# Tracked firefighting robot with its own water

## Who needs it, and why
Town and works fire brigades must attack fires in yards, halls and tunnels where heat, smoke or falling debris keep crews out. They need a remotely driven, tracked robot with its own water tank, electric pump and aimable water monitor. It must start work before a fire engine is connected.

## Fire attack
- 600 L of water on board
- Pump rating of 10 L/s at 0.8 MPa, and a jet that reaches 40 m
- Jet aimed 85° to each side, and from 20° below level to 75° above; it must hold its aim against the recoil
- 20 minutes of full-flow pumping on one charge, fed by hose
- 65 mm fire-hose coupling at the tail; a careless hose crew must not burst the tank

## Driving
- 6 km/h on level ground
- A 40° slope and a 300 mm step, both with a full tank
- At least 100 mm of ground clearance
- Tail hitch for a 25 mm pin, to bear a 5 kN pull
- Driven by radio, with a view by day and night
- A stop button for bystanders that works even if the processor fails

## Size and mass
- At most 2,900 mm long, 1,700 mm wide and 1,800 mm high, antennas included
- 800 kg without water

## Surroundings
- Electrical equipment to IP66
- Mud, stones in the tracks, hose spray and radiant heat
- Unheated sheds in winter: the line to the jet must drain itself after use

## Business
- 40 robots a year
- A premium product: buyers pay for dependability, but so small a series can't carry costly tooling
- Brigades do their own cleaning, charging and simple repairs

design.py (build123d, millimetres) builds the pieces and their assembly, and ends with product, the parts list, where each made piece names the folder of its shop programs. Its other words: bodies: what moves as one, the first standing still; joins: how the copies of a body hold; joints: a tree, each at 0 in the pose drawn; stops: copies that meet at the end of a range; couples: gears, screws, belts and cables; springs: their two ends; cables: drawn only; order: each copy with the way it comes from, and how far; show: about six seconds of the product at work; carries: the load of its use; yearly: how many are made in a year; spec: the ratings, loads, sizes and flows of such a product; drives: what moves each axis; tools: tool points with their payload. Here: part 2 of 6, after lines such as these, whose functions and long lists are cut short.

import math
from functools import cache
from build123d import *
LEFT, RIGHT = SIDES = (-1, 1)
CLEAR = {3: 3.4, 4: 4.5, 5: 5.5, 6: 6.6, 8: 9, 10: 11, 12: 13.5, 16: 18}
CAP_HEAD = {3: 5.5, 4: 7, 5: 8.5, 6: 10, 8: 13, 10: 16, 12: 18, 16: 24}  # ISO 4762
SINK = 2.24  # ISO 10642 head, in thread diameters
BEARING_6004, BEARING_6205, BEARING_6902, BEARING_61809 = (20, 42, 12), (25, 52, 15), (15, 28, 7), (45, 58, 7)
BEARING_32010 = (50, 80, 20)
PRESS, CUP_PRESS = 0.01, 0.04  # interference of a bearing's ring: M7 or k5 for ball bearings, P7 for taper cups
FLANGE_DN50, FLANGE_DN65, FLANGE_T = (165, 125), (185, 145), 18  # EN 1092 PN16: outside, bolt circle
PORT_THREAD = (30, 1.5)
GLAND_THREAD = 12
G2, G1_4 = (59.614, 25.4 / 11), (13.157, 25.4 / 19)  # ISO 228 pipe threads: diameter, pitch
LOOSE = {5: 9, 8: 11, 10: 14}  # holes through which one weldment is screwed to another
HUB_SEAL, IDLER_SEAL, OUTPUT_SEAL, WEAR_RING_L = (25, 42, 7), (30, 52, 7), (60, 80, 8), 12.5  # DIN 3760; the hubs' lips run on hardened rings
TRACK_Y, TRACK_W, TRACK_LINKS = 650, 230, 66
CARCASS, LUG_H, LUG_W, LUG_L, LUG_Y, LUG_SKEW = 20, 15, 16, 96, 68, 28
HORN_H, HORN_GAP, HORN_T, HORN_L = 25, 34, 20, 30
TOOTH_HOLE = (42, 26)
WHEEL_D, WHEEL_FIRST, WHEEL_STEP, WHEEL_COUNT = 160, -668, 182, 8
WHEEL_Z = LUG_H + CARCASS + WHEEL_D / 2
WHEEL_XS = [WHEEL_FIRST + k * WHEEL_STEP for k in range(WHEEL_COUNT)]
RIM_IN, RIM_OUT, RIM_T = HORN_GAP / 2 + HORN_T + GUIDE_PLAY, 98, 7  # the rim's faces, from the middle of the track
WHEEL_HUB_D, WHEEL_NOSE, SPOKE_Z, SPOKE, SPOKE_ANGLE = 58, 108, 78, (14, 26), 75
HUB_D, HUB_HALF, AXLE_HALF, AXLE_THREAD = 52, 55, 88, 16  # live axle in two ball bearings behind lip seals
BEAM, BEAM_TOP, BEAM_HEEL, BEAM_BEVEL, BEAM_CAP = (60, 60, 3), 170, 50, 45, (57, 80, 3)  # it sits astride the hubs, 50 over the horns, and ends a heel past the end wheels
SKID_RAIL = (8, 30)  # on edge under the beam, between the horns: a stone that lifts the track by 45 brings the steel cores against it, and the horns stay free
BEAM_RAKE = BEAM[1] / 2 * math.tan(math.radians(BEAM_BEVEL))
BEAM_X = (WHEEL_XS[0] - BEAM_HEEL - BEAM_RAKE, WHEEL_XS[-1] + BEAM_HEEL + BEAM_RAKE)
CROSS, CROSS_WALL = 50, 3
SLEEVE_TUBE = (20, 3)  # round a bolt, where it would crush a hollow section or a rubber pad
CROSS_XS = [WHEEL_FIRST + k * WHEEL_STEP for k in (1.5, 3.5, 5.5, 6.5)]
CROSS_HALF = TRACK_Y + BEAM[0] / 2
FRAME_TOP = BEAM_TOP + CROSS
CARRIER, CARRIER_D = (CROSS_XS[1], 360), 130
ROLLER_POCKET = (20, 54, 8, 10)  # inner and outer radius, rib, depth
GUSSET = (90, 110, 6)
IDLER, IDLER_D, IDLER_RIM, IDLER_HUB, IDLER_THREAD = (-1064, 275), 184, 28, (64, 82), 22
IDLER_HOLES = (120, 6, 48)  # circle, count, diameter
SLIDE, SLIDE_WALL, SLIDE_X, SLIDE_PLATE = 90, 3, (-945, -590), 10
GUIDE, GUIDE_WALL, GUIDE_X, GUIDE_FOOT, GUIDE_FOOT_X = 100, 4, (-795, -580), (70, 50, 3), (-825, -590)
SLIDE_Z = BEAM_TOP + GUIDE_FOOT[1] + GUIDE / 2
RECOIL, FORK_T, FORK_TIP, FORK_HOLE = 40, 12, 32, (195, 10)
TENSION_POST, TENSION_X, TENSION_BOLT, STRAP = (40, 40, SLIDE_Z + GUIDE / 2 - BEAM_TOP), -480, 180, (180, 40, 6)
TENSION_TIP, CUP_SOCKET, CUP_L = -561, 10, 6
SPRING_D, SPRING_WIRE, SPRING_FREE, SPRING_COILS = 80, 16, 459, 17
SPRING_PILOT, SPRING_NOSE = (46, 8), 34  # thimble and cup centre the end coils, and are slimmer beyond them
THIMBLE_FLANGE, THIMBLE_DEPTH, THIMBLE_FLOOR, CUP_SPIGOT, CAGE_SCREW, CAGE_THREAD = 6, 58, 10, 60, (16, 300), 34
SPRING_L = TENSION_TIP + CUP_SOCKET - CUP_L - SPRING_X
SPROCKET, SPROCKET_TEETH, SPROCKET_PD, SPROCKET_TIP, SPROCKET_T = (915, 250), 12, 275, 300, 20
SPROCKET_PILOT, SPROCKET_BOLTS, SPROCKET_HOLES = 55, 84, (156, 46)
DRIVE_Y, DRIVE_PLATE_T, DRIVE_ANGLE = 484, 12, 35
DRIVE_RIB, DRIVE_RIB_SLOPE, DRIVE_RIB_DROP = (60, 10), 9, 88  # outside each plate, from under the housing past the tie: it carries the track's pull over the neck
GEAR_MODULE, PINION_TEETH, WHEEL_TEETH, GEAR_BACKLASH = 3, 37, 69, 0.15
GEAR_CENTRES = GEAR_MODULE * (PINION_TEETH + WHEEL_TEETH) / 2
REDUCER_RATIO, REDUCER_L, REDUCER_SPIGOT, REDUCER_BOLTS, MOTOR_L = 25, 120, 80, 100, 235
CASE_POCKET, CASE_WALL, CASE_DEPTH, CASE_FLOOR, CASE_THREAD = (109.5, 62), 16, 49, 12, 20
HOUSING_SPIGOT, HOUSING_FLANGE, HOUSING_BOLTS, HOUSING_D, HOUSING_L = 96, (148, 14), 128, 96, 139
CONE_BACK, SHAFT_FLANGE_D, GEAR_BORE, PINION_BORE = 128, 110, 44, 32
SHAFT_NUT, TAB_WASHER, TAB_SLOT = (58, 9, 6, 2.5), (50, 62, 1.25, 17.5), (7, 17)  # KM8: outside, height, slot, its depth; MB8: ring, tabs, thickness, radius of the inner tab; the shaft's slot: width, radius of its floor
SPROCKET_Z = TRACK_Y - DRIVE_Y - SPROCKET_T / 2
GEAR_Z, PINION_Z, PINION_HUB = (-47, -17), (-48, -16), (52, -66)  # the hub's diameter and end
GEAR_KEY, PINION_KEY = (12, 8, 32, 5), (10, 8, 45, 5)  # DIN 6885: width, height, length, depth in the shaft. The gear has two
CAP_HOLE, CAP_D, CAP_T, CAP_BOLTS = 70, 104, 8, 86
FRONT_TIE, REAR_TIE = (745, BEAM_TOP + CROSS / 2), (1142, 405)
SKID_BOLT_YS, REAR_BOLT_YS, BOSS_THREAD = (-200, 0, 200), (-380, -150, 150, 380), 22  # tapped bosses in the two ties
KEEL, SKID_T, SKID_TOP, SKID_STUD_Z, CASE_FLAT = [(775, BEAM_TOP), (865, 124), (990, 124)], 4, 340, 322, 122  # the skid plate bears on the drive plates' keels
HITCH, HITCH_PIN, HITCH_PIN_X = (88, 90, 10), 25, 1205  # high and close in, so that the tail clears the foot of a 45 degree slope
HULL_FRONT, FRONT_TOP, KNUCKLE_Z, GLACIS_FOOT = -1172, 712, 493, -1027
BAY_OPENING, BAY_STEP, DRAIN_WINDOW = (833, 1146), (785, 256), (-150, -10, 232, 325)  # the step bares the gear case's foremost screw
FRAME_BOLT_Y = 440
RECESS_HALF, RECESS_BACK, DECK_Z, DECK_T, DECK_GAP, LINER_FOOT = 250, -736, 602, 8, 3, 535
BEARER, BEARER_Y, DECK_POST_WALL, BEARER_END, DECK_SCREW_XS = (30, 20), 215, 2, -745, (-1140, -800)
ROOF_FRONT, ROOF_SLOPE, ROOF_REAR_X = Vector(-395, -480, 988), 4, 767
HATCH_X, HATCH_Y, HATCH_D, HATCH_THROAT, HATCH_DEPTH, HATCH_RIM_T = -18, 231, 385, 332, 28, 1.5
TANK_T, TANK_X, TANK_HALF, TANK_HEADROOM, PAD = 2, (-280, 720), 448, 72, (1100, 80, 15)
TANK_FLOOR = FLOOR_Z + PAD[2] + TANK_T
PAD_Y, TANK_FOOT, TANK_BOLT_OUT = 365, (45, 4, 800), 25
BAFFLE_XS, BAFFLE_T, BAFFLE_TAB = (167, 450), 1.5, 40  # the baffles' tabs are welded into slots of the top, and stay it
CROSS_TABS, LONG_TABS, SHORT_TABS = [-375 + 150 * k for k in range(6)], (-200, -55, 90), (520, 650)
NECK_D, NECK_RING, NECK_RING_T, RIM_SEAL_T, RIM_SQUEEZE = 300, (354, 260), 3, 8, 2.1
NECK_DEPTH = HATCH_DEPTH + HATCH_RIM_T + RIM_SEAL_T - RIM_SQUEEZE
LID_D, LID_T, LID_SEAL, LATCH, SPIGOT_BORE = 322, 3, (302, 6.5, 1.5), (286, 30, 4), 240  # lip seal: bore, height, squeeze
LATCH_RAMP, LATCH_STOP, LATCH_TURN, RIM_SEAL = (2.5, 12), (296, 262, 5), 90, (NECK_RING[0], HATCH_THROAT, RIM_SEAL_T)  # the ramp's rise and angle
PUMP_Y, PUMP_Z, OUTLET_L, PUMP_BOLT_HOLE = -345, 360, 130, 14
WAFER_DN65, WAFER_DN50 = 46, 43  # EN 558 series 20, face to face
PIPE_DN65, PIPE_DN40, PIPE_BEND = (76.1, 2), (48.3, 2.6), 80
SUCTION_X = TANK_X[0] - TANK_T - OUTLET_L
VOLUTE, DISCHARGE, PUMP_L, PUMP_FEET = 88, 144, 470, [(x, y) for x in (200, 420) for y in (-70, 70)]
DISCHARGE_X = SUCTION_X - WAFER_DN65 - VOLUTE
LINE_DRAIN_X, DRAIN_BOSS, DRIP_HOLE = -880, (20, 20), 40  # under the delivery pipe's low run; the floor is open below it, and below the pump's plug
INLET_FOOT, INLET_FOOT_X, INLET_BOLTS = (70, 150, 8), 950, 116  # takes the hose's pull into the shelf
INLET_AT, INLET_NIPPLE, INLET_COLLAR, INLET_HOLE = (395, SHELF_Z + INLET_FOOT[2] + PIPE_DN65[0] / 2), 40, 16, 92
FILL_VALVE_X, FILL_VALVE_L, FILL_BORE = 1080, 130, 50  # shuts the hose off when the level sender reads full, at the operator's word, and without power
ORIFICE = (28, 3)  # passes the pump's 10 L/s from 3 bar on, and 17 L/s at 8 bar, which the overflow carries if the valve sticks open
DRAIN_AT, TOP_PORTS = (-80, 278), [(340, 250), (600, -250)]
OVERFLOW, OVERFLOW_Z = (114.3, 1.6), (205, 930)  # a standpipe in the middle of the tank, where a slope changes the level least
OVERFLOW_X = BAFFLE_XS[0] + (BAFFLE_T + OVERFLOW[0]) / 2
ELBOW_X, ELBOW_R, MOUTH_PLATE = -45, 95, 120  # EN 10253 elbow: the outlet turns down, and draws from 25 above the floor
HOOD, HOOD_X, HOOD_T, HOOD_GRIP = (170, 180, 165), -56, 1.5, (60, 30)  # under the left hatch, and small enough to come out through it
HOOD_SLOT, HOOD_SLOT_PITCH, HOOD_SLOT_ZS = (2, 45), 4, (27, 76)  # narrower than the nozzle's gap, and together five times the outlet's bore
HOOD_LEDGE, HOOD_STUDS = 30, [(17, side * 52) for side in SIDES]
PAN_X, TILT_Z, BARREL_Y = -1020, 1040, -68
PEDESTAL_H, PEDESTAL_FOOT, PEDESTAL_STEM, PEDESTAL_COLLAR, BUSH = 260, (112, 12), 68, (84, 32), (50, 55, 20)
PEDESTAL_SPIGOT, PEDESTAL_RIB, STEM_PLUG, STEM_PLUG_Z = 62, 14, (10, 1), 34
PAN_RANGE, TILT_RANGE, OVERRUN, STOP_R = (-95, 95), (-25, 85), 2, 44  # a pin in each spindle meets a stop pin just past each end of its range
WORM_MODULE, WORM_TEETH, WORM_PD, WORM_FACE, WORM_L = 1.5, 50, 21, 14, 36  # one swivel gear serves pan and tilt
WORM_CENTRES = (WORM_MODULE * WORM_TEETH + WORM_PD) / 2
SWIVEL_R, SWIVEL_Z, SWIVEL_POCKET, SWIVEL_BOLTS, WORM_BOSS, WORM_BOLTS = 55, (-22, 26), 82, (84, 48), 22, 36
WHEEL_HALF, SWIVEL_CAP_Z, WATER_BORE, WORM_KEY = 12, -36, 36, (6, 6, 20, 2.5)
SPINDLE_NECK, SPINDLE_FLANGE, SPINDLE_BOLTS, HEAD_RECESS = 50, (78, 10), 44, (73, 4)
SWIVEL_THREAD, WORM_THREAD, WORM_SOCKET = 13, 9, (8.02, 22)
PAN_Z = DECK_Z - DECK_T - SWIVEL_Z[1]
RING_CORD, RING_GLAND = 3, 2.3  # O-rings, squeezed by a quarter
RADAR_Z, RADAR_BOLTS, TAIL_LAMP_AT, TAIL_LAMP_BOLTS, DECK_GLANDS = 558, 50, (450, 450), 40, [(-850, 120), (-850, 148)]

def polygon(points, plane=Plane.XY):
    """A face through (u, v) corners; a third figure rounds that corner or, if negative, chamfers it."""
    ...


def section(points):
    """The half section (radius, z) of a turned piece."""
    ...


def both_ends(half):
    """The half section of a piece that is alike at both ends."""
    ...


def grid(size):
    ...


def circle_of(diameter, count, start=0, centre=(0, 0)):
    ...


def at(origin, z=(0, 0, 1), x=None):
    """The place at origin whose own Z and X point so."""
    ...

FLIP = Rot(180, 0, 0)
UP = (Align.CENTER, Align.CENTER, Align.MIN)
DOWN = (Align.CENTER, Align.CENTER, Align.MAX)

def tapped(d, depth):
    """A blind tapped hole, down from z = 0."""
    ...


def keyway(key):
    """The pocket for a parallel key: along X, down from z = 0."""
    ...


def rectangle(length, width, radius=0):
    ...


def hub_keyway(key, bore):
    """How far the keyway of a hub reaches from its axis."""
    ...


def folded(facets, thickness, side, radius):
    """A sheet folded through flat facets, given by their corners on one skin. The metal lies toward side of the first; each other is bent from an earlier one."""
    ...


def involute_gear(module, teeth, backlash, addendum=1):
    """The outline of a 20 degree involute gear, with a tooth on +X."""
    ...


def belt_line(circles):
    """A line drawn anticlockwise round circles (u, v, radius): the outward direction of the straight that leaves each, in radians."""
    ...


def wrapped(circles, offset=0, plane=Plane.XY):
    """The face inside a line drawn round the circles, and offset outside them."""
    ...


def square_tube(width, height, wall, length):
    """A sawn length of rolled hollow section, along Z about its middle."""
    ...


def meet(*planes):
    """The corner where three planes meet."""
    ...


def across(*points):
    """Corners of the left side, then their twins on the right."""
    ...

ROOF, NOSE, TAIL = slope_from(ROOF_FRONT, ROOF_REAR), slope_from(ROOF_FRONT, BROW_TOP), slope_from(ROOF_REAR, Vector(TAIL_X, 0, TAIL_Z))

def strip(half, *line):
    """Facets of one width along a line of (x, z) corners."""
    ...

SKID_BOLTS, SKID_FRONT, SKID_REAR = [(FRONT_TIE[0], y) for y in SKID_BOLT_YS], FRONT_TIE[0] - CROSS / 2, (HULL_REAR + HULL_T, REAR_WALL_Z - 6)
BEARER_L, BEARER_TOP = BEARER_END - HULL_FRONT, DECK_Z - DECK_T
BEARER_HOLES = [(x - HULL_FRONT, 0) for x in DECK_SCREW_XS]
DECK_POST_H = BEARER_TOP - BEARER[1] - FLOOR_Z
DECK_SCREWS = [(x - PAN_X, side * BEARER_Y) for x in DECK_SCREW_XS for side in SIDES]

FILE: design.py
def make_deck_bearer():
    with BuildPart() as bearer:
        Box(BEARER_L, *BEARER, align=(Align.MIN, Align.CENTER, Align.MAX))
        with Locations(*BEARER_HOLES):
            Hole(8 / 2)
    return bearer.part


def make_deck_post():
    return square_tube(BEARER[1], BEARER[0], DECK_POST_WALL, DECK_POST_H)


def make_deck():
    """The floor of the recess, about the pan axis."""
    with BuildPart() as deck:
        extrude(polygon(both_ends([(HULL_FRONT + 1 - PAN_X, RECESS_HALF - DECK_GAP, 3), (RECESS_BACK - DECK_GAP - PAN_X, RECESS_HALF - DECK_GAP, 5)])), amount=-DECK_T)
        Hole(PEDESTAL_SPIGOT / 2 + 0.2)
        with Locations(*grid(SWIVEL_BOLTS)):
            Hole(CLEAR[6] / 2)
        with Locations(*DECK_SCREWS):
            CounterSinkHole(CLEAR[8] / 2, SINK * 8 / 2, counter_sink_angle=90)
        with Locations(*[(x - PAN_X, y) for x, y in DECK_GLANDS]):
            Hole(GLAND_THREAD / 2)
    return deck.part


# ======== Track and running gear

TRACK_CIRCLES = [(*SPROCKET, SPROCKET_PD / 2), (*CARRIER, (CARRIER_D + CARCASS) / 2), (*IDLER, (IDLER_D + CARCASS) / 2),
                 (WHEEL_XS[0], WHEEL_Z, (WHEEL_D + CARCASS) / 2), (WHEEL_XS[-1], WHEEL_Z, (WHEEL_D + CARCASS) / 2)]
TRACK_WAYS = belt_line(TRACK_CIRCLES)
SPROCKET_PHASE = math.degrees(TRACK_WAYS[0]) % 360


def track_places(shift):
    """One place a pitch along the track's cords, from the top of the sprocket on: X forward along it, Z outward. Each comes with the radius it is bent to."""
    runs = []
    for k, (here, there) in enumerate(zip(TRACK_CIRCLES, TRACK_CIRCLES[1:] + TRACK_CIRCLES[:1])):
        runs.append((math.sqrt(math.dist(here[:2], there[:2]) ** 2 - (here[2] - there[2]) ** 2), here, TRACK_WAYS[k], False))
        runs.append(((TRACK_WAYS[(k + 1) % len(TRACK_WAYS)] - TRACK_WAYS[k]) % math.tau * there[2], there, TRACK_WAYS[k], True))
    places = []
    for link in range(TRACK_LINKS):
        s = (link + shift) * sum(run[0] for run in runs) / TRACK_LINKS
        for length, (x, z, r), way, bent in runs:
            if s < length:
                break
            s -= length
        out = Vector(math.cos(way + bent * s / r), 0, math.sin(way + bent * s / r))
        along = Vector(-out.Z, 0, out.X)
        places.append((at(Vector(x, 0, z) + out * r + along * (0 if bent else s), out, along), r if bent and length > 150 else None))
    return places


def make_track():
    """Rubber on steel cords and cores, as bought: chevron lugs, two rows of guide horns, a hole for each tooth."""
    skin = CARCASS / 2
    with BuildPart() as lugs:
        with Locations(*[Pos(0, side * LUG_Y, skin - 7) * Rot(0, 0, side * LUG_SKEW) for side in SIDES]):
            add(Solid.extrude(polygon(rectangle(LUG_W, LUG_L, -4)), (0, 0, LUG_H + 9)))
    with BuildPart() as horns:
        for side in SIDES:
            shape = [(-HORN_L / 2, 4 - skin), (HORN_L / 2, 4 - skin), (HORN_L / 2 - 4, -skin - HORN_H, -6), (4 - HORN_L / 2, -skin - HORN_H, -6)]
            extrude(polygon(shape, Plane.XZ.offset(side * (HORN_GAP + HORN_T) / 2)), amount=HORN_T / 2, both=True)
    with BuildPart() as track:
        extrude(wrapped(TRACK_CIRCLES, skin, Plane.XZ), amount=TRACK_W / 2, both=True)
        with Locations(*[place for place, _ in track_places(0.5)]):
            add(lugs.part)
        extrude(wrapped(TRACK_CIRCLES, skin + LUG_H, Plane.XZ), amount=TRACK_W, both=True, mode=Mode.INTERSECT)
        extrude(wrapped(TRACK_CIRCLES, -skin - 0.2, Plane.XZ), amount=TRACK_W, both=True, mode=Mode.SUBTRACT)  # the wheels press into it
        with Locations(*[place for place, _ in track_places(0.5)]):
            add(horns.part)
        with Locations(*[place for place, _ in track_places(0)]):
            Box(*TOOTH_HOLE, 2 * CARCASS, mode=Mode.SUBTRACT)
        with Locations(*[place for place, radius in track_places(0) if radius]):  # the flexing grooves gape where the track is bent
            add(Solid.extrude(polygon([(0, -2), (6, skin + 2), (-6, skin + 2)], Plane.XZ.offset(TRACK_W)), (0, 2 * TRACK_W, 0)), mode=Mode.SUBTRACT)
    return track.part


BEAM_L, BEAM_MIDDLE, BEAM_Z, BEAM_FOOT = BEAM_X[1] - BEAM_X[0], sum(BEAM_X) / 2, BEAM_TOP - BEAM[1] / 2, BEAM_TOP - BEAM[1]
HUB_HOLE = HUB_D + 0.4
BEAM_HOLES = [(WHEEL_Z - BEAM_Z, x - BEAM_MIDDLE) for x in WHEEL_XS]


BEAM_ENDS = [at((0, 0, way * BEAM_L / 2), (0, -math.sin(math.radians(BEAM_BEVEL)), way * math.cos(math.radians(BEAM_BEVEL)))) for way in SIDES]


def make_track_beam():
    with BuildPart() as beam:
        add(square_tube(*BEAM, BEAM_L + 4 * BEAM_RAKE))
        for end in BEAM_ENDS:
            split(bisect_by=Plane(end), keep=Keep.BOTTOM)
        with Locations(*[at((0, y, z), (1, 0, 0)) for y, z in BEAM_HOLES]):
            Hole(HUB_HOLE / 2)
    return beam.part


def make_skid_rail():
    """Drawn flat: X along the vehicle, Y up from the beam's underside. Its ends slope on from the beam's, and lead the track in."""
    (thickness, height), first, last = SKID_RAIL, WHEEL_XS[0] - BEAM_HEEL, WHEEL_XS[-1] + BEAM_HEEL
    with BuildPart() as rail:
        extrude(polygon([(first, 0), (first + height, -height, height), (last - height, -height, height), (last, 0)]), amount=thickness / 2, both=True)
        with Locations(*[(x, WHEEL_Z - BEAM_FOOT) for x in WHEEL_XS]):
            Hole(HUB_HOLE / 2)
    return rail.part


def make_beam_cap():
    with BuildPart() as cap:
        extrude(polygon(rectangle(*BEAM_CAP[:2], 4)), amount=BEAM_CAP[2])
    return cap.part


CRUSH_HOLE = SLEEVE_TUBE[0] + 0.2


def cross_tube(half, bolt_ys):
    with BuildPart() as tube:
        add(square_tube(CROSS, CROSS, CROSS_WALL, 2 * half))
        with Locations(*[at((0, 0, y), (0, 1, 0)) for y in bolt_ys]):
            Hole(CRUSH_HOLE / 2)
    return tube.part


TIE_HALF, FRAME_BOLT_YS, TIE_BOLT_YS = DRIVE_Y - DRIVE_PLATE_T, (-FRAME_BOLT_Y, FRAME_BOLT_Y), (-PAD_Y, *SKID_BOLT_YS, PAD_Y)
# Rails beside the drive plates' tails lead the drives' torque into the last two cross members
RAIL_Y, FRONT_RAIL_X, REAR_RAIL_X = TIE_HALF - CROSS / 2, *[(a + CROSS / 2, b - CROSS / 2) for a, b in (CROSS_XS[-2:], (CROSS_XS[-1], FRONT_TIE[0]))]


def make_cross_member():
    return cross_tube(CROSS_HALF, FRAME_BOLT_YS)


def make_tie():
    return cross_tube(TIE_HALF, TIE_BOLT_YS)


def make_hitch_tie():
    return cross_tube(TIE_HALF, REAR_BOLT_YS)


def make_front_rail():
    return square_tube(CROSS, CROSS, CROSS_WALL, FRONT_RAIL_X[1] - FRONT_RAIL_X[0])


def make_rear_rail():
    return square_tube(CROSS, CROSS, CROSS_WALL, REAR_RAIL_X[1] - REAR_RAIL_X[0])


def make_crush_tube():
    return ring(SLEEVE_TUBE[0], SLEEVE_TUBE[0] - 2 * SLEEVE_TUBE[1], CROSS)


def make_tie_boss():
    with BuildPart() as boss:
        Cylinder(SLEEVE_TUBE[0] / 2, CROSS, align=DOWN)
        add(tapped(10, BOSS_THREAD), mode=Mode.SUBTRACT)
    return boss.part


def make_hitch_plate():
    length, width, thickness = HITCH
    with BuildPart() as plate:
        extrude(polygon(both_ends([(-length, width / 2), (35, 30, 25)])), amount=thickness)
        Hole(HITCH_PIN / 2 + 0.5)
    return plate.part


POST_L = CARRIER[1] - FRAME_TOP - 14


def make_carrier_post():
    """Its top is a saddle for the hub tube."""
    with BuildPart() as post:
        add(square_tube(CROSS, CROSS, CROSS_WALL, POST_L))
        with Locations(at((0, 0, CARRIER[1] - FRAME_TOP - POST_L / 2), (0, 1, 0))):
            Hole(HUB_D / 2)
    return post.part


def make_gusset():
    length, height, thickness = GUSSET
    with BuildPart() as gusset:
        extrude(polygon([(0, 0, -6), (length, 0), (length, 10), (10, height), (0, height)]), amount=thickness / 2, both=True)
    return gusset.part


HUB_SEAT, HUB_BORE = HUB_HALF - HUB_SEAL[2] - 1 - BEARING_6004[2], BEARING_6004[1] - PRESS
WHEEL_BACK = HUB_SEAT + BEARING_6004[2] + WEAR_RING_L
HUB_TUBE = both_ends([(HUB_D / 2, HUB_HALF, -1), (HUB_BORE / 2, HUB_HALF, -0.5), (HUB_BORE / 2, HUB_SEAT), (18, HUB_SEAT)])
AXLE = both_ends([(0, AXLE_HALF), ((BEARING_6004[0] + PRESS) / 2, AXLE_HALF, -1), ((BEARING_6004[0] + PRESS) / 2, HUB_SEAT), (12, HUB_SEAT)])
WHEEL_BORE = [(0, WHEEL_NOSE), (0, AXLE_HALF + 2), (BEARING_6004[0] / 2 + 0.02, AXLE_HALF + 2), (BEARING_6004[0] / 2 + 0.02, WHEEL_BACK, -0.5)]


def make_hub_tube():
    with BuildPart() as tube:
        revolve(section(HUB_TUBE), Axis.Z)
    return tube.part


def make_axle():
    with BuildPart() as axle:
        revolve(section(AXLE), Axis.Z)
        with Locations(Pos(0, 0, AXLE_HALF), Pos(0, 0, -AXLE_HALF) * FLIP):
            add(tapped(8, AXLE_THREAD + 2), mode=Mode.SUBTRACT)
    return axle.part


def road_wheel_casting(stock=0):
    """Rim, hub and three oval spokes, drafted both ways from the plane of the spokes; stock is left on the tread and the faces."""
    lean = lambda z: abs(z - SPOKE_Z) * math.tan(math.radians(3))
    inner, outer, hub = WHEEL_D / 2 - RIM_T - 1, WHEEL_D / 2 + stock, WHEEL_HUB_D / 2
    low, high, back = RIM_IN - stock, RIM_OUT + stock, WHEEL_BACK - stock
    with BuildPart() as casting:
        revolve(section([(inner, SPOKE_Z), (inner + lean(low), low), (outer, low), (outer + stock * 0.75, SPOKE_Z), (outer, high), (inner + lean(high), high)]), Axis.Z)
        revolve(section([(0, back), (hub - lean(back), back), (hub, SPOKE_Z), (hub - lean(WHEEL_NOSE), WHEEL_NOSE, 5), (0, WHEEL_NOSE)]), Axis.Z)
        if stock:
            with Locations((0, 0, WHEEL_NOSE)):
                Cone(hub - 7, hub - 8, stock, align=UP)
        for k in range(3):
            with BuildSketch(Plane.YZ.rotated((0, 0, 120 * k)).offset(hub - 8)):
                with Locations((0, SPOKE_Z)):
                    Ellipse(SPOKE[0] / 2, SPOKE[1] / 2)
            extrude(amount=inner - hub + 12)
        fillet([edge for edge in casting.edges() if edge.geom_type == GeomType.BSPLINE], 2.5)
    return casting.part


def make_road_wheel():
    with BuildPart() as wheel:
        add(road_wheel_casting())
        revolve(section(WHEEL_BORE[1:] + [(WHEEL_HUB_D, WHEEL_BACK), (WHEEL_HUB_D, 0), (0, 0)]), Axis.Z, mode=Mode.SUBTRACT)
        with Locations((0, 0, WHEEL_NOSE)):
            CounterSinkHole(CLEAR[8] / 2, SINK * 8 / 2, counter_sink_angle=90)
    return wheel.part


ROLLER = WHEEL_BORE + [(HUB_D / 2 + 4, WHEEL_BACK), (HUB_D / 2 + 4, RIM_IN, -1), (CARRIER_D / 2, RIM_IN, -2), (CARRIER_D / 2, RIM_OUT, -2), (14, RIM_OUT), (14, WHEEL_NOSE, -1)]


def roller_pockets():
    inner, outer, rib, _ = ROLLER_POCKET
    with BuildSketch() as pockets:
        Circle(outer)
        Circle(inner, mode=Mode.SUBTRACT)
        with PolarLocations(0, 5):
            Rectangle(outer + 1, rib, align=(Align.MIN, Align.CENTER), mode=Mode.SUBTRACT)
        fillet(pockets.vertices(), 5.5)
    return pockets.sketch


def make_carrier_roller():
    with BuildPart() as roller:
        revolve(section(ROLLER), Axis.Z)
        extrude(Plane.XY.offset(RIM_OUT) * roller_pockets(), amount=-ROLLER_POCKET[3], mode=Mode.SUBTRACT)
        with Locations((0, 0, WHEEL_NOSE)):
            CounterSinkHole(CLEAR[8] / 2, SINK * 8 / 2, counter_sink_angle=90)
    return roller.part


IDLER_SEAT = SLIDE / 2 - WEAR_RING_L - BEARING_6205[2]
IDLER_WHEEL = both_ends([(IDLER_D / 2, IDLER_RIM / 2, -3), (IDLER_HUB[0] / 2, IDLER_RIM / 2, 3), (IDLER_HUB[0] / 2, IDLER_HUB[1] / 2, -1),
                         ((BEARING_6205[1] - PRESS) / 2, IDLER_HUB[1] / 2, -0.5), ((BEARING_6205[1] - PRESS) / 2, IDLER_SEAT), (23, IDLER_SEAT)])
IDLER_AXLE = both_ends([(0, SLIDE / 2), (BEARING_6205[0] / 2, SLIDE / 2, -1), (BEARING_6205[0] / 2, IDLER_SEAT), (15, IDLER_SEAT)])


def make_idler():
    with BuildPart() as idler:
        revolve(section(IDLER_WHEEL), Axis.Z)
        with PolarLocations(IDLER_HOLES[0] / 2, IDLER_HOLES[1]):
            Hole(IDLER_HOLES[2] / 2)
    return idler.part


def make_idler_axle():
    with BuildPart() as axle:
        revolve(section(IDLER_AXLE), Axis.Z)
        with Locations(Pos(0, 0, SLIDE / 2), Pos(0, 0, -SLIDE / 2) * FLIP):
            add(tapped(12, IDLER_THREAD), mode=Mode.SUBTRACT)
    return axle.part


def make_fork_arm():
    """About the idler's axis. Its heel meets the guide when the idler has recoiled."""
    heel, root = GUIDE_X[0] - RECOIL - IDLER[0], SLIDE_X[0] - IDLER[0]
    with BuildPart() as arm:
        extrude(polygon(both_ends([(-20, FORK_TIP / 2, 6), (root - 50, FORK_TIP / 2), (root, 22), (heel, 22)])), amount=FORK_T)
        Hole(CLEAR[12] / 2)
        with Locations((FORK_HOLE[0], 0)):
            Hole(FORK_HOLE[1] / 2)
    return arm.part


def make_slide():
    return square_tube(SLIDE, SLIDE, SLIDE_WALL, SLIDE_X[1] - SLIDE_X[0])


def make_slide_plate():
    with BuildPart() as plate:
        extrude(polygon(rectangle(SLIDE, SLIDE, 2 * SLIDE_WALL)), amount=SLIDE_PLATE)
    return plate.part


def make_guide():
    return square_tube(GUIDE, GUIDE, GUIDE_WALL, GUIDE_X[1] - GUIDE_X[0])


def make_guide_foot():
    return square_tube(*GUIDE_FOOT, GUIDE_FOOT_X[1] - GUIDE_FOOT_X[0])


def make_tension_post():
    with BuildPart() as post:
        Box(*TENSION_POST, align=UP)
        with Locations(at((0, 0, SLIDE_Z - BEAM_TOP), (1, 0, 0))):
            Hole(20 / 2)
    return post.part


def make_post_strap():
    """Ties the tension post's head to the guide."""
    with BuildPart() as strap:
        Box(*STRAP, align=(Align.MAX, Align.CENTER, Align.MIN))
    return strap.part


def spring_seat(flange, length):
    """The outside of cup and thimble: flange, pilot and nose."""
    pilot, shoulder = SPRING_PILOT[0] / 2, flange + SPRING_PILOT[1]
    return [(SPRING_D / 2, 0, -1), (SPRING_D / 2, flange, -1), (pilot, flange), (pilot, shoulder, -2), (SPRING_NOSE / 2, shoulder), (SPRING_NOSE / 2, length, -2)]


SPRING_CUP = [(0, CUP_SOCKET), (10.5, CUP_SOCKET), (10.5, 0, -1), *spring_seat(CUP_L, CUP_L + CUP_SPIGOT), (0, CUP_L + CUP_SPIGOT)]
THIMBLE_BORE, THIMBLE_L = CAP_HEAD[CAGE_SCREW[0]] + 2, THIMBLE_DEPTH + THIMBLE_FLOOR
THIMBLE = [(THIMBLE_BORE / 2, 0, -1), *spring_seat(THIMBLE_FLANGE, THIMBLE_L),
           (CAGE_SCREW[0] / 2 + 0.5, THIMBLE_L), (CAGE_SCREW[0] / 2 + 0.5, THIMBLE_DEPTH), (THIMBLE_BORE / 2, THIMBLE_DEPTH)]


def make_spring_cup():
    with BuildPart() as cup:
        revolve(section(SPRING_CUP), Axis.Z)
        with Locations((0, 0, CUP_L + CUP_SPIGOT)):
            add(tapped(CAGE_SCREW[0], CAGE_THREAD), mode=Mode.SUBTRACT)
    return cup.part


def make_spring_thimble():
    """Bears on the slide's plate, and rides back over the cage screw's head when the idler recoils."""
    return turned(THIMBLE)


def make_recoil_spring():
    with BuildPart() as spring:
        Cylinder(SPRING_D / 2, SPRING_L, align=UP)
        Hole(SPRING_D / 2 - SPRING_WIRE)
    return spring.part


# ======== Final drive: motor, planetary reducer, spur pair, sprocket shaft. Z points outward, X to the motor's axis

CASE_CIRCLES = [(0, 0, CASE_POCKET[0]), (GEAR_CENTRES, 0, CASE_POCKET[1])]
CASE_SCREWS = [(x + (r + CASE_WALL / 2) * math.cos(math.radians(a)), (r + CASE_WALL / 2) * math.sin(math.radians(a)))
               for (x, _, r), angles in zip(CASE_CIRCLES, ((-150, -85, 85, 150), (-70, 0, 70))) for a in angles]
HOUSING_SCREWS, CAP_SCREWS, REDUCER_SCREWS = circle_of(HOUSING_BOLTS, 6, 30), circle_of(CAP_BOLTS, 4, 45, (GEAR_CENTRES, 0)), circle_of(REDUCER_BOLTS, 4, 45, (GEAR_CENTRES, 0))
SPROCKET_SCREWS = circle_of(SPROCKET_BOLTS, 4, 45)


def to_drive(x, z):
    """A point of the vehicle's side view in the drive plate's own sketch."""
    return tuple(Vector(x - SPROCKET[0], z - SPROCKET[1]).rotate(Axis.Z, -DRIVE_ANGLE))[:2]


JIG_HOLES = [to_drive(*p) for p in ((605, BEAM_TOP + CROSS / 2), (660, BEAM_TOP + 13), (1120, 285))]  # hold the plate while it is bored


@cache
def drive_plate():
    """The gear case's outer wall, with a tail forward to the last cross member, a keel for the skid plate and a heel for the hitch tie."""
    tail, neck, heel, top = CROSS_XS[-1] + CROSS / 2, BAY_STEP[0] + 5, REAR_TIE[0] + CROSS / 2, REAR_TIE[1] + CROSS / 2 + 5
    ramp = KEEL[2][1] + (SKID_REAR[1] - KEEL[2][1]) * (heel - KEEL[2][0]) / (SKID_REAR[0] - KEEL[2][0])
    corners = [(tail, BEAM_TOP), KEEL[0], (*KEEL[1], 10), (*KEEL[2], 10), (heel, ramp, 10), (heel, top), (heel - CROSS - 10, top), SPROCKET, (neck, SPROCKET[1]), (neck, FRAME_TOP, 8), (tail, FRAME_TOP)]
    with BuildPart() as plate:
        extrude(wrapped(CASE_CIRCLES, CASE_WALL), amount=-DRIVE_PLATE_T)
        extrude(polygon([(*to_drive(*p[:2]), *p[2:]) for p in corners]), amount=-DRIVE_PLATE_T)
        Hole(HOUSING_SPIGOT / 2)
        for diameter, places in ((CAP_HOLE, [(GEAR_CENTRES, 0)]), (10, HOUSING_SCREWS), (5, CAP_SCREWS), (8.5, JIG_HOLES)):
            with Locations(*places):
                Hole(diameter / 2)
        with Locations(*CASE_SCREWS):
            CounterSinkHole(CLEAR[8] / 2, SINK * 8 / 2, counter_sink_angle=90)
    return plate.part


def make_left_drive_plate():
    return drive_plate()


def make_right_drive_plate():
    with BuildPart() as plate:
        add(mirror(drive_plate(), Plane.XZ, mode=Mode.PRIVATE))
    return plate.part

def make_drive_rib():
    """X runs aft from under the sprocket's axis, Y outward from the drive plate."""
    height, thickness = DRIVE_RIB
    with BuildPart() as rib:
        extrude(polygon([(-295, 0), (45, 0), (45, 10), (-55, height, 40), (-205, height, 40), (-295, 20)]), amount=thickness / 2, both=True)
    return rib.part


def case_outline():
    """A flat clears the skid plate; the case has two, and serves both sides."""
    with BuildSketch() as shape:
        add(wrapped(CASE_CIRCLES, CASE_WALL))
        with Locations(*[Rot(0, 0, side * (90 + DRIVE_ANGLE)) * Pos(CASE_FLAT, 0) for side in SIDES]):
            Rectangle(CASE_WALL, CASE_FLAT, align=(Align.MIN, Align.CENTER), mode=Mode.SUBTRACT)
    return shape.face()


def make_gear_case():
    """Its open face is z = 0."""
    # It is packed with grease, and its faces are closed with liquid sealant, which isn't drawn
    with BuildPart() as case:
        extrude(case_outline(), amount=-CASE_DEPTH - CASE_FLOOR)
        extrude(wrapped(CASE_CIRCLES), amount=-CASE_DEPTH, mode=Mode.SUBTRACT)
        for diameter, places in ((REDUCER_SPIGOT, [(GEAR_CENTRES, 0)]), (CLEAR[10], REDUCER_SCREWS)):
            with Locations(*places):
                Hole(diameter / 2)
        with Locations(*CASE_SCREWS):
            add(tapped(8, CASE_THREAD), mode=Mode.SUBTRACT)
    return case.part


CUP_SEATS, CUP_R = (BEARING_32010[2] - DRIVE_PLATE_T, CONE_BACK - BEARING_32010[2]), (BEARING_32010[1] - CUP_PRESS) / 2
OUTPUT_HOUSING = [(CUP_R, -DRIVE_PLATE_T, -1), (HOUSING_SPIGOT / 2 - 0.02, -DRIVE_PLATE_T, -1), (HOUSING_SPIGOT / 2 - 0.02, 0), (HOUSING_FLANGE[0] / 2, 0, -1), (HOUSING_FLANGE[0] / 2, HOUSING_FLANGE[1], -1),
                  (HOUSING_D / 2, HOUSING_FLANGE[1], 2), (HOUSING_D / 2, HOUSING_L, -2), (CUP_R, HOUSING_L, -1), (CUP_R, CUP_SEATS[1]), (36, CUP_SEATS[1]), (36, CUP_SEATS[0]), (CUP_R, CUP_SEATS[0])]
NUT_THREAD, NUT_RELIEF, SHAFT_END = (40, 1.5), 37.6, GEAR_Z[0] - 11  # for a KM8 lock nut
SPROCKET_SHAFT = [(0, SHAFT_END), (NUT_THREAD[0] / 2, SHAFT_END, -1.2), (NUT_THREAD[0] / 2, GEAR_Z[0] - 0.5), (NUT_RELIEF / 2, GEAR_Z[0] - 0.5), (NUT_RELIEF / 2, GEAR_Z[0] + 2), (GEAR_BORE / 2 - 0.01, GEAR_Z[0] + 2, -0.5),
                  (GEAR_BORE / 2 - 0.01, 1 - DRIVE_PLATE_T), (BEARING_32010[0] / 2, 1 - DRIVE_PLATE_T, -1), (BEARING_32010[0] / 2, CONE_BACK), (30, CONE_BACK, -1), (30, HOUSING_L + 2), (SHAFT_FLANGE_D / 2, HOUSING_L + 2, -1),
                  (SHAFT_FLANGE_D / 2, SPROCKET_Z, -1), (SPROCKET_PILOT / 2 - 0.02, SPROCKET_Z), (SPROCKET_PILOT / 2 - 0.02, SPROCKET_Z + SPROCKET_T + 10, -1.5), (0, SPROCKET_Z + SPROCKET_T + 10)]
CONE_FRONT = BEARING_32010[2] - 0.5
CONE_SPACER = (56, BEARING_32010[0] + 0.2, CONE_BACK + DRIVE_PLATE_T - 2 * CONE_FRONT)
GEAR_KEY_Z = -DRIVE_PLATE_T - GEAR_KEY[2] / 2
GEAR_KEY_PLACES = [at((side * GEAR_BORE / 2, 0, GEAR_KEY_Z), (side, 0, 0), (0, 0, 1)) for side in SIDES]
GEAR_BLANK = [(GEAR_BORE / 2, GEAR_Z[0], -0.5), (GEAR_MODULE * (WHEEL_TEETH + 2) / 2, GEAR_Z[0]), (GEAR_MODULE * (WHEEL_TEETH + 2) / 2, GEAR_Z[1]), (30, GEAR_Z[1]), (30, -DRIVE_PLATE_T), (GEAR_BORE / 2, -DRIVE_PLATE_T, -0.5)]
GEAR_HOLES, GEAR_HOLE_D = circle_of(134, 6, 30), 40
PINION_BLANK = [(PINION_BORE / 2, PINION_HUB[1], -0.5), (PINION_HUB[0] / 2, PINION_HUB[1], -1), (PINION_HUB[0] / 2, PINION_Z[0]),
                (GEAR_MODULE * (PINION_TEETH + 2) / 2, PINION_Z[0]), (GEAR_MODULE * (PINION_TEETH + 2) / 2, PINION_Z[1]), (PINION_BORE / 2, PINION_Z[1], -0.5)]
PINION_WASHER = [(CLEAR[10] / 2, 0), (22, 0, -0.5), (22, 8, -1), (SINK * 10 / 2, 8), (CLEAR[10] / 2, 8 - (SINK * 10 - CLEAR[10]) / 2)]
PINION_CAP = [(0, -4), (CAP_HOLE / 2 - 0.1, -4, -0.5), (CAP_HOLE / 2 - 0.1, 0), (CAP_D / 2, 0, -0.5), (CAP_D / 2, CAP_T, -2), (20, CAP_T), (20, CAP_T + 6, -2), (0, CAP_T + 6)]


def make_output_housing():
    with BuildPart() as housing:
        revolve(section(OUTPUT_HOUSING), Axis.Z)
        with Locations(*HOUSING_SCREWS):
            Hole(CLEAR[10] / 2)
    return housing.part


def make_sprocket_shaft():
    with BuildPart() as shaft:
        revolve(section(SPROCKET_SHAFT), Axis.Z)
        with Locations(*SPROCKET_SCREWS):
            Hole(12 / 2)
        with Locations(*GEAR_KEY_PLACES):
            add(keyway(GEAR_KEY), mode=Mode.SUBTRACT)
        with BuildSketch(Plane.XZ.offset(-TAB_SLOT[1])):  # for the tab washer
            with Locations((0, SHAFT_END)):
                SlotCenterToCenter(2 * (GEAR_Z[0] - SHAFT_END), TAB_SLOT[0], rotation=90)
        extrude(amount=-GEAR_BORE / 2, mode=Mode.SUBTRACT)
    return shaft.part


def make_cone_spacer():
    """Ground to the length that leaves the bearings 0.03 of preload. The nut is drawn up hard on it, and so clamps the gear."""
    return ring(*CONE_SPACER)


def keyed_gear(blank, teeth, faces, bore, key, keys=1, holes=()):
    with BuildPart() as gear:
        extrude(Plane.XY.offset(faces[0]) * involute_gear(GEAR_MODULE, teeth, GEAR_BACKLASH), amount=faces[1] - faces[0])
        revolve(section([(min(p[0], bore), *p[1:]) for p in blank]), Axis.Z)
        revolve(section([(0, blank[0][1]), (bore / 2 + 0.5, blank[0][1]), (bore / 2, blank[0][1] + 0.5), (bore / 2, blank[-1][1] - 0.5), (bore / 2 + 0.5, blank[-1][1]), (0, blank[-1][1])]), Axis.Z, mode=Mode.SUBTRACT)
        with PolarLocations(0, keys):
            Box(hub_keyway(key, bore), key[0], 200, align=(Align.MIN, Align.CENTER, Align.CENTER), mode=Mode.SUBTRACT)
        for place in holes:
            with Locations(place):
                Hole(GEAR_HOLE_D / 2)
    return gear.part


def make_spur_gear():
    return keyed_gear(GEAR_BLANK, WHEEL_TEETH, GEAR_Z, GEAR_BORE, GEAR_KEY, len(GEAR_KEY_PLACES), GEAR_HOLES)


def make_pinion():
    return keyed_gear(PINION_BLANK, PINION_TEETH, PINION_Z, PINION_BORE, PINION_KEY)


def make_pinion_washer():
    with BuildPart() as washer:
        revolve(section(PINION_WASHER), Axis.Z)
    return washer.part


def make_pinion_cap():
    with BuildPart() as cap:
        revolve(section(PINION_CAP), Axis.Z)
        with Locations(*circle_of(CAP_BOLTS, 4, 45)):
            Hole(CLEAR[5] / 2)
    return cap.part


def make_sprocket():
    root, tip = (SPROCKET_PD - CARCASS) / 2, SPROCKET_TIP / 2
    with BuildPart() as sprocket:
        with BuildSketch():
            Circle(root)
            with PolarLocations(0, SPROCKET_TEETH):
                add(polygon(both_ends([(root - 6, 19), (tip, 5, 3)])))
            for diameter, places in ((SPROCKET_PILOT, [(0, 0)]), (CLEAR[12], SPROCKET_SCREWS), (SPROCKET_HOLES[1], circle_of(SPROCKET_HOLES[0], 4))):
                with Locations(*places):
                    Circle(diameter / 2, mode=Mode.SUBTRACT)
        extrude(amount=SPROCKET_T)
    return sprocket.part


# ======== Tank and pipes, of stainless steel

TANK_TOP = ROOF.offset(-TANK_HEADROOM)
HATCH_U = (HATCH_X - ROOF_FRONT.X) / math.cos(math.radians(ROOF_SLOPE))
PORT_HOLE = 42
NECK_H = TANK_HEADROOM - TANK_T - NECK_DEPTH - NECK_RING_T
LID_GAP = LID_SEAL[1] - LID_SEAL[2]


def tank_z(x):
    return meet(TANK_TOP, Plane.XZ, Plane.YZ.offset(x)).Z


def make_tank_body():
    floor = across(*[Vector(x, -TANK_HALF, TANK_FLOOR) for x in TANK_X])
    wall = [*floor[:2], *[Vector(x, -TANK_HALF, tank_z(x)) for x in reversed(TANK_X)]]
    with BuildPart() as body:
        add(folded([floor, wall, across(*wall)[4:]], TANK_T, (0, 0, -1), TANK_T + 1))
        with BuildSketch(Plane.XZ.offset(TANK_HALF)):
            with Locations(DRAIN_AT):
                Circle(PORT_HOLE / 2 + 0.1)
        extrude(amount=TANK_T, mode=Mode.SUBTRACT)
        with BuildSketch(Plane.XY.offset(TANK_FLOOR)):
            with Locations((OVERFLOW_X, 0)):
                Circle(OVERFLOW[0] / 2 + 0.15)
        extrude(amount=-TANK_T, mode=Mode.SUBTRACT)
    return body.part


def tank_end(x, port):
    """Drawn flat: X across the vehicle, Y up."""
    with BuildPart() as end:
        half, foot = TANK_HALF + TANK_T, TANK_FLOOR - TANK_T
        extrude(polygon([(-half, foot, 5), (half, foot, 5), (half, tank_z(x)), (-half, tank_z(x))]), amount=TANK_T)
        with Locations(port):
            Hole(PIPE_DN65[0] / 2 + 0.15)
    return end.part


def make_tank_front():
    return tank_end(TANK_X[0] - TANK_T, (PUMP_Y, PUMP_Z))


def make_tank_back():
    return tank_end(TANK_X[1], INLET_AT)


def on_tank_top(x):
    return TANK_TOP.to_local_coords(Vector(x, 0, tank_z(x))).X


def make_tank_top():
    with BuildPart() as top:
        extrude(polygon(both_ends([(on_tank_top(x), TANK_HALF + TANK_T) for x in (TANK_X[0] - TANK_T, TANK_X[1] + TANK_T)])), amount=TANK_T)
        with Locations(*[(HATCH_U, side * HATCH_Y) for side in SIDES]):
            Hole(NECK_D / 2 - 3)
        with Locations(*[(x - ROOF_FRONT.X, y) for x, y in TOP_PORTS]):
            Hole(PORT_HOLE / 2 + 0.1)
        with BuildSketch():
            with Locations(*[(on_tank_top(x), y) for x in BAFFLE_XS for y in CROSS_TABS]):
                Rectangle(BAFFLE_T + 1, BAFFLE_TAB + 1)
            with Locations(*[(on_tank_top(x), 0) for x in LONG_TABS + SHORT_TABS]):
                Rectangle(BAFFLE_TAB + 1, BAFFLE_T + 1)
        extrude(amount=TANK_T, mode=Mode.SUBTRACT)
    return top.part


def baffle(ends, top, tabs, openings):
    """Drawn flat, with Y up; top gives its height along X. Notches in the foot and large holes let the water level itself, and cut corners let the air across."""
    (start, end), pitch = ends, (ends[1] - ends[0]) / openings
    middles = [start + pitch * (k + 0.5) for k in range(openings)]
    crest = [(u + way * BAFFLE_TAB / 2, top(u + way * BAFFLE_TAB / 2) + lift) for u in reversed(tabs) for way, lift in ((1, 0), (1, TANK_T), (-1, TANK_T), (-1, 0))]
    with BuildPart() as plate:
        extrude(polygon([(start, TANK_FLOOR, -15), (end, TANK_FLOOR, -15), (end, top(end), -35), *crest, (start, top(start), -35)]), amount=BAFFLE_T / 2, both=True)
        with BuildSketch():
            with Locations(*[(u, TANK_FLOOR) for u in middles]):
                RectangleRounded(120, 120, 20)
            with Locations(*[(u, TANK_FLOOR + height) for u in middles for height in (290, 540)]):
                Circle(70)
        extrude(amount=BAFFLE_T, both=True, mode=Mode.SUBTRACT)
    return plate.part


def make_cross_baffle():
    return baffle((-TANK_HALF, TANK_HALF), lambda y: tank_z(BAFFLE_XS[0] - BAFFLE_T / 2), CROSS_TABS, 4)


def make_rear_baffle():
    return baffle((-TANK_HALF, TANK_HALF), lambda y: tank_z(BAFFLE_XS[1] - BAFFLE_T / 2), CROSS_TABS, 4)


def make_long_baffle():
    return baffle((TANK_X[0], BAFFLE_XS[0] - BAFFLE_T / 2), tank_z, LONG_TABS, 2)


def make_short_baffle():
    return baffle((BAFFLE_XS[1] + BAFFLE_T / 2, TANK_X[1]), tank_z, SHORT_TABS, 1)


HOOD_SEAM = 0.3


def make_strainer_hood():
    """Stands over the outlet's elbow, under two wing nuts. It only strains, and needn't be airtight. The origin is on the floor, at its open front."""
    (length, width, height), (grip, rise) = HOOD, HOOD_GRIP
    roof = across(Vector(0, -width / 2, height), Vector(length, -width / 2, height))
    cheek = [Vector(x, -width / 2, z) for x, z in ((0, height), (length - HOOD_SEAM, height), (length - HOOD_SEAM, 0), (0, 0))]
    back = across(*[Vector(length, HOOD_SEAM - width / 2, z) for z in (height, 0)])
    tab = across(*[Vector(0, -grip / 2, z) for z in (height, height + rise)])
    with BuildPart() as hood:
        add(folded([roof, cheek, across(*cheek)[4:], back, tab], HOOD_T, (0, 0, 1), HOOD_T))
        for plane, middle, span in ((Plane.XZ.offset(width / 2), length / 2, length), (Plane.XZ.offset(-width / 2 - HOOD_T), length / 2, length), (Plane.YZ.offset(length), 0, width)):
            with BuildSketch(plane):
                with Locations(*[(middle, z) for z in HOOD_SLOT_ZS]):
                    with GridLocations(HOOD_SLOT_PITCH, 0, span // HOOD_SLOT_PITCH - 3, 1):
                        Rectangle(*HOOD_SLOT)
            extrude(amount=HOOD_T, mode=Mode.SUBTRACT)
        with Locations(*HOOD_STUDS):
            Hole(LOOSE[5] / 2)
    return hood.part


def make_hood_wall():
    """Closes the hood's front round the outlet pipe, which it props, and carries the hood's studs on its ledge."""
    half, height = HOOD[1] / 2 - HOOD_T - HOOD_SEAM, HOOD[2]
    with BuildPart() as wall:
        add(folded(strip(half, (0, 0), (0, height), (HOOD_LEDGE, height)), TANK_T, (1, 0, 0), TANK_T))
        with BuildSketch(Plane.YZ):
            with Locations((0, PUMP_Z - TANK_FLOOR)):
                Circle(PIPE_DN65[0] / 2 + 0.15)
        extrude(amount=TANK_T, mode=Mode.SUBTRACT)
    return wall.part


def make_outlet_elbow():
    """As bought: from along X to along -Z."""
    with BuildPart() as elbow:
        with BuildSketch(Plane.YZ):
            Circle(PIPE_DN65[0] / 2)
            Circle(PIPE_DN65[0] / 2 - PIPE_DN65[1], mode=Mode.SUBTRACT)
        revolve(axis=Axis((0, 0, -ELBOW_R), (0, 1, 0)), revolution_arc=90)
    return elbow.part


def make_mouth_plate():
    """Under the elbow's mouth: it slows the water that comes in along the floor, so that no vortex draws air."""
    return ring(MOUTH_PLATE, PIPE_DN65[0] - 2 * PIPE_DN65[1], TANK_T)


FOOT_HOLES = [(TANK_BOLT_OUT - TANK_T, 0, side * PAD_Y) for side in SIDES]


def make_tank_foot():
    leg, wall, length = TANK_FOOT
    with BuildPart() as foot:
        extrude(polygon([(0, 0), (leg, 0), (leg, wall), (wall, wall), (wall, leg), (0, leg)]), amount=length / 2, both=True)
        with Locations(*[at(p, (0, 1, 0)) for p in FOOT_HOLES]):
            Hole(CLEAR[10] / 2)
    return foot.part


def make_tank_pad():
    with BuildPart() as pad:
        Box(*PAD, align=UP)
        with GridLocations(TANK_X[1] - TANK_X[0] + 2 * TANK_BOLT_OUT, 0, 2, 1):
            Hole(CRUSH_HOLE / 2)
    return pad.part


def make_pad_sleeve():
    return ring(SLEEVE_TUBE[0], SLEEVE_TUBE[0] - 2 * SLEEVE_TUBE[1], PAD[2])


def ring(outside, bore, length):
    with BuildPart() as part:
        Cylinder(outside / 2, length, align=UP)
        Hole(bore / 2)
    return part.part


def make_filler_neck():
    return ring(NECK_D + 2 * TANK_T, NECK_D, NECK_H)


def make_neck_ring():
    """The lid's latch bar passes two notches, and is turned a quarter under the ring."""
    with BuildPart() as flange:
        add(ring(*NECK_RING, NECK_RING_T))
        with BuildSketch():
            RectangleRounded(LATCH[0] + 4, LATCH[1] + 4, 2)
        extrude(amount=NECK_RING_T, mode=Mode.SUBTRACT)
    return flange.part


def make_latch_stop():
    """Under the neck ring: one end stops the bar when the lid is shut, the other when the bar stands under the notches."""
    with BuildPart() as stop:
        add(ring(*LATCH_STOP))
        with Locations((LATCH[1] / 2, LATCH[1] / 2)):
            Box(*LATCH_STOP[:1] * 2, LATCH_STOP[2], align=Align.MIN, mode=Mode.INTERSECT)
    return stop.part


def make_rim_seal():
    """Between neck ring and hatch rim, so that rain and spilt water stay out of the hull."""
    return ring(*RIM_SEAL)


def make_hatch_lid():
    with BuildPart() as lid:
        Cylinder(LID_D / 2, LID_T, align=UP)
    return lid.part


def make_lid_seal():
    """A thin lip, which some 45 N press down and the water presses tighter."""
    inner, outer, height = LID_SEAL[0] / 2, LID_D / 2 - 1, LID_SEAL[1]
    lip = LID_SEAL[2] - 0.6
    return turned([(inner, lip), (inner + 1.5, lip), (outer, height - 2), (outer, height), (inner + 1, height), (inner + 1, height - 1.5), (outer - 3, height - 1.5)])


def make_lid_spigot():
    """Centres the lid in the neck ring, and carries the latch bar."""
    return ring(NECK_RING[1] - 0.8, SPIGOT_BORE, NECK_RING_T + LID_GAP)


def latch_blank():
    with BuildPart() as blank:
        extrude(polygon(rectangle(*LATCH[:2], 3)), amount=LATCH[2])
    return blank.part


def make_latch_bar():
    """Its ramps draw the lid down on its seal as it is turned."""
    (length, width, thickness), (rise, angle) = LATCH, LATCH_RAMP
    flat = width / 2 - rise / math.tan(math.radians(angle))
    with BuildPart() as bar:
        add(latch_blank())
        for side in SIDES:
            extrude(polygon([(side * flat, thickness), (side * width / 2, thickness), (side * width / 2, thickness - rise)], Plane.YZ), amount=length, both=True, mode=Mode.SUBTRACT)
    return bar.part


def bent_bar(corners, radius, outside, bore=0):
    with BuildPart() as bar:
        with BuildLine() as path:
            FilletPolyline(*corners, radius=radius)
        with BuildSketch(Plane(corners[0], z_dir=Vector(corners[1]) - Vector(corners[0]))):
            Circle(outside / 2)
            if bore:
                Circle(bore / 2, mode=Mode.SUBTRACT)
        sweep(path=path.line)
    return bar.part


GRIP_PATH, GRIP_D, GRIP_BEND = [(0, -45, 0), (0, -45, 28), (0, 45, 28), (0, 45, 0)], 6, 9


def make_lid_grip():
    return bent_bar(GRIP_PATH, GRIP_BEND, GRIP_D)


PORT_BOSS = [(PORT_THREAD[0] / 2, -TANK_T), (PORT_HOLE / 2, -TANK_T), (PORT_HOLE / 2, 0), (30, 0), (30, 16, -5), (PORT_THREAD[0] / 2, 16)]
SOCKET = 4  # a pipe ends so far behind the face of its flange
NIPPLE_X, NIPPLE_SOCKET, INLET_RELIEF = FILL_VALVE_X - FILL_VALVE_L / 2 - INLET_COLLAR, 8, 56
OUTLET_PIPE_L, INLET_PIPE_L = ELBOW_X - SUCTION_X - SOCKET, NIPPLE_X + NIPPLE_SOCKET - TANK_X[1]
INLET_NIPPLE_SECTION = [(ORIFICE[0] / 2, NIPPLE_SOCKET), (PIPE_DN65[0] / 2 + 0.2, NIPPLE_SOCKET), (PIPE_DN65[0] / 2 + 0.2, 0), (43, 0, -0.5), (43, INLET_COLLAR, -0.5), (INLET_RELIEF / 2, INLET_COLLAR),
                        (INLET_RELIEF / 2, INLET_COLLAR + 4), (G2[0] / 2, INLET_COLLAR + 4), (G2[0] / 2, INLET_NIPPLE, -1.6), (23, INLET_NIPPLE), (23, NIPPLE_SOCKET + ORIFICE[1]), (ORIFICE[0] / 2, NIPPLE_SOCKET + ORIFICE[1])]
LINE_DRAIN = at((LINE_DRAIN_X, 0, PUMP_Z - round(PIPE_DN40[0] / 2 - PIPE_DN40[1] - 0.5) - DRAIN_BOSS[1]), (0, 0, -1))  # the boss's outer face; its inner one is level with the pipe's floor
DELIVERY_PATH = [(DISCHARGE_X, PUMP_Y + DISCHARGE + WAFER_DN50 + SOCKET, PUMP_Z), (DISCHARGE_X, 0, PUMP_Z), (PAN_X, 0, PUMP_Z), (PAN_X, 0, PAN_Z + SWIVEL_CAP_Z - SOCKET)]
SWIVEL_FLANGE_T = 12


def flange_section(outside, thickness, pipe):
    """A socket-weld flange with its face on z = 0."""
    bore = round(pipe[0] - 2 * pipe[1]) / 2
    return [(bore, 0), (outside / 2, 0, -1), (outside / 2, thickness, -1), (pipe[0] / 2 + 0.2, thickness, -0.5), (pipe[0] / 2 + 0.2, SOCKET), (bore, SOCKET)]


FLANGES = {"suction": (flange_section(FLANGE_DN65[0], FLANGE_T, PIPE_DN65), circle_of(FLANGE_DN65[1], 4, 45), 16),
           "discharge": (flange_section(FLANGE_DN50[0], FLANGE_T, PIPE_DN40), circle_of(FLANGE_DN50[1], 4, 45), 16),
           "swivel": (flange_section(2 * SWIVEL_R, SWIVEL_FLANGE_T, PIPE_DN40), grid(SWIVEL_BOLTS), 6)}


def turned(profile, holes=(), screw=None):
    """A turned piece, with clearance holes for screws along its axis."""
    with BuildPart() as part:
        revolve(section(profile), Axis.Z)
        if holes:
            with Locations(*[(*p, profile[0][1]) for p in holes]):
                Hole(CLEAR[screw] / 2)
    return part.part


def make_port_boss():
    return turned(PORT_BOSS)


def make_inlet_nipple():
    """Its web is the orifice that limits the hose feed."""
    return turned(INLET_NIPPLE_SECTION)


def make_suction_flange():
    return turned(*FLANGES["suction"])


def make_discharge_flange():
    return turned(*FLANGES["discharge"])


def make_swivel_flange():
    return turned(*FLANGES["swivel"])


def make_outlet_pipe():
    return ring(PIPE_DN65[0], PIPE_DN65[0] - 2 * PIPE_DN65[1], OUTLET_PIPE_L)


def make_inlet_pipe():
    return ring(PIPE_DN65[0], PIPE_DN65[0] - 2 * PIPE_DN65[1], INLET_PIPE_L)


def make_inlet_foot():
    with BuildPart() as foot:
        extrude(polygon(rectangle(*INLET_FOOT[:2], 8)), amount=INLET_FOOT[2])
        with GridLocations(0, INLET_BOLTS, 1, 2):
            Hole(LOOSE[10] / 2)
    return foot.part


def make_overflow_pipe():
    """Falls straight through floor and belly. At 20 L/s, more than the orifice lets in, it loses 0.6 m of head, less than its fall, so that a hose can't put the tank under pressure."""
    return ring(OVERFLOW[0], OVERFLOW[0] - 2 * OVERFLOW[1], OVERFLOW_Z[1] - OVERFLOW_Z[0])


def make_delivery_pipe():
    with BuildPart() as pipe:
        add(bent_bar(DELIVERY_PATH, PIPE_BEND, PIPE_DN40[0], PIPE_DN40[0] - 2 * PIPE_DN40[1]))
        with Locations(LINE_DRAIN):
            Hole(DRAIN_BOSS[0] / 2 + 0.1, DRAIN_BOSS[1] + PIPE_DN40[0] / 2)
    return pipe.part


def make_drain_boss():
    with BuildPart() as boss:
        Cylinder(DRAIN_BOSS[0] / 2, DRAIN_BOSS[1], align=DOWN)
        Hole(G1_4[0] / 2)
    return boss.part


# ======== Monitor. In a swivel the water flows along +Z, the worm wheel's middle is z = 0, and the worm lies along X on the -Y side

SPINDLE_D, RACE_D, RACE_Z = BEARING_61809[0], BEARING_61809[1], WHEEL_HALF + BEARING_61809[2]
WORM_SHOULDER, WORM_END, WORM_SET_SCREW = SWIVEL_R - BEARING_6902[2], SWIVEL_R + 9, SWIVEL_R + 4
SWIVEL_OUTLINE = [(-SWIVEL_R, -WORM_CENTRES - WORM_BOSS, 2), (SWIVEL_R, -WORM_CENTRES - WORM_BOSS, 2), (SWIVEL_R, SWIVEL_R, SWIVEL_R), (-SWIVEL_R, SWIVEL_R, SWIVEL_R)]
SWIVEL_BORES = [(SWIVEL_POCKET, WHEEL_HALF - 1), (RACE_D, RACE_Z), (54, SWIVEL_Z[1])]  # diameter, and how far up it goes
SEAL_GROOVE, INLET_RING, OUTLET_RING = (-30, -26, SPINDLE_D / 2 + 2.5), 50, 40
SWIVEL_CAP = [(INLET_RING / 2 + RING_CORD, SWIVEL_CAP_Z), (SWIVEL_R, SWIVEL_CAP_Z, -1), (SWIVEL_R, SWIVEL_Z[0], -0.5), (SWIVEL_POCKET / 2 - 0.02, SWIVEL_Z[0]), (SWIVEL_POCKET / 2 - 0.02, -WHEEL_HALF - 1, -0.5),
              (RACE_D / 2, -WHEEL_HALF - 1, -0.5), (RACE_D / 2, -RACE_Z), (27.7, -RACE_Z), (27.7, -23), (SPINDLE_D / 2 + 0.1, -23, -0.5), (SPINDLE_D / 2 + 0.1, SEAL_GROOVE[1]), (SEAL_GROOVE[2], SEAL_GROOVE[1]),
              (SEAL_GROOVE[2], SEAL_GROOVE[0]), (SPINDLE_D / 2 + 0.1, SEAL_GROOVE[0]), (SPINDLE_D / 2 + 0.1, SWIVEL_CAP_Z + RING_GLAND), (INLET_RING / 2 + RING_CORD, SWIVEL_CAP_Z + RING_GLAND)]
CIRCLIP = (42.5, 1.85, 1.7, 50)  # DIN 471 groove for 45: diameter, width; the spiral ring in it: thickness, outside
WORM_WHEEL_HUB = both_ends([(SPINDLE_D / 2 + 0.04, WHEEL_HALF, -0.5), (25, WHEEL_HALF), (25, WHEEL_HALF - 3), (32, WHEEL_HALF - 3)])
WORM_TIP, WORM_ROOT, WORM_BACKLASH = WORM_PD / 2 + WORM_MODULE, WORM_PD / 2 - 1.25 * WORM_MODULE, 0.12
WORM_BLANK = [(0, 0.5 - SWIVEL_R), (BEARING_6902[0] / 2, 0.5 - SWIVEL_R, -0.5), (BEARING_6902[0] / 2, -WORM_SHOULDER), (8.5, -WORM_SHOULDER), (8.5, -WORM_L / 2), (WORM_TIP, -WORM_L / 2, -1), (WORM_TIP, WORM_L / 2, -1),
              (8.5, WORM_L / 2), (8.5, WORM_SHOULDER), (BEARING_6902[0] / 2, WORM_SHOULDER), (BEARING_6902[0] / 2, WORM_END, -0.5), (WORM_SOCKET[0] / 2, WORM_END), (WORM_SOCKET[0] / 2, WORM_END - WORM_SOCKET[1]), (0, WORM_END - WORM_SOCKET[1])]
BUSH_Z = PEDESTAL_H - HEAD_RECESS[1] - BUSH[2]
RIB_REACH = STOP_R + PEDESTAL_RIB / 2 + 1
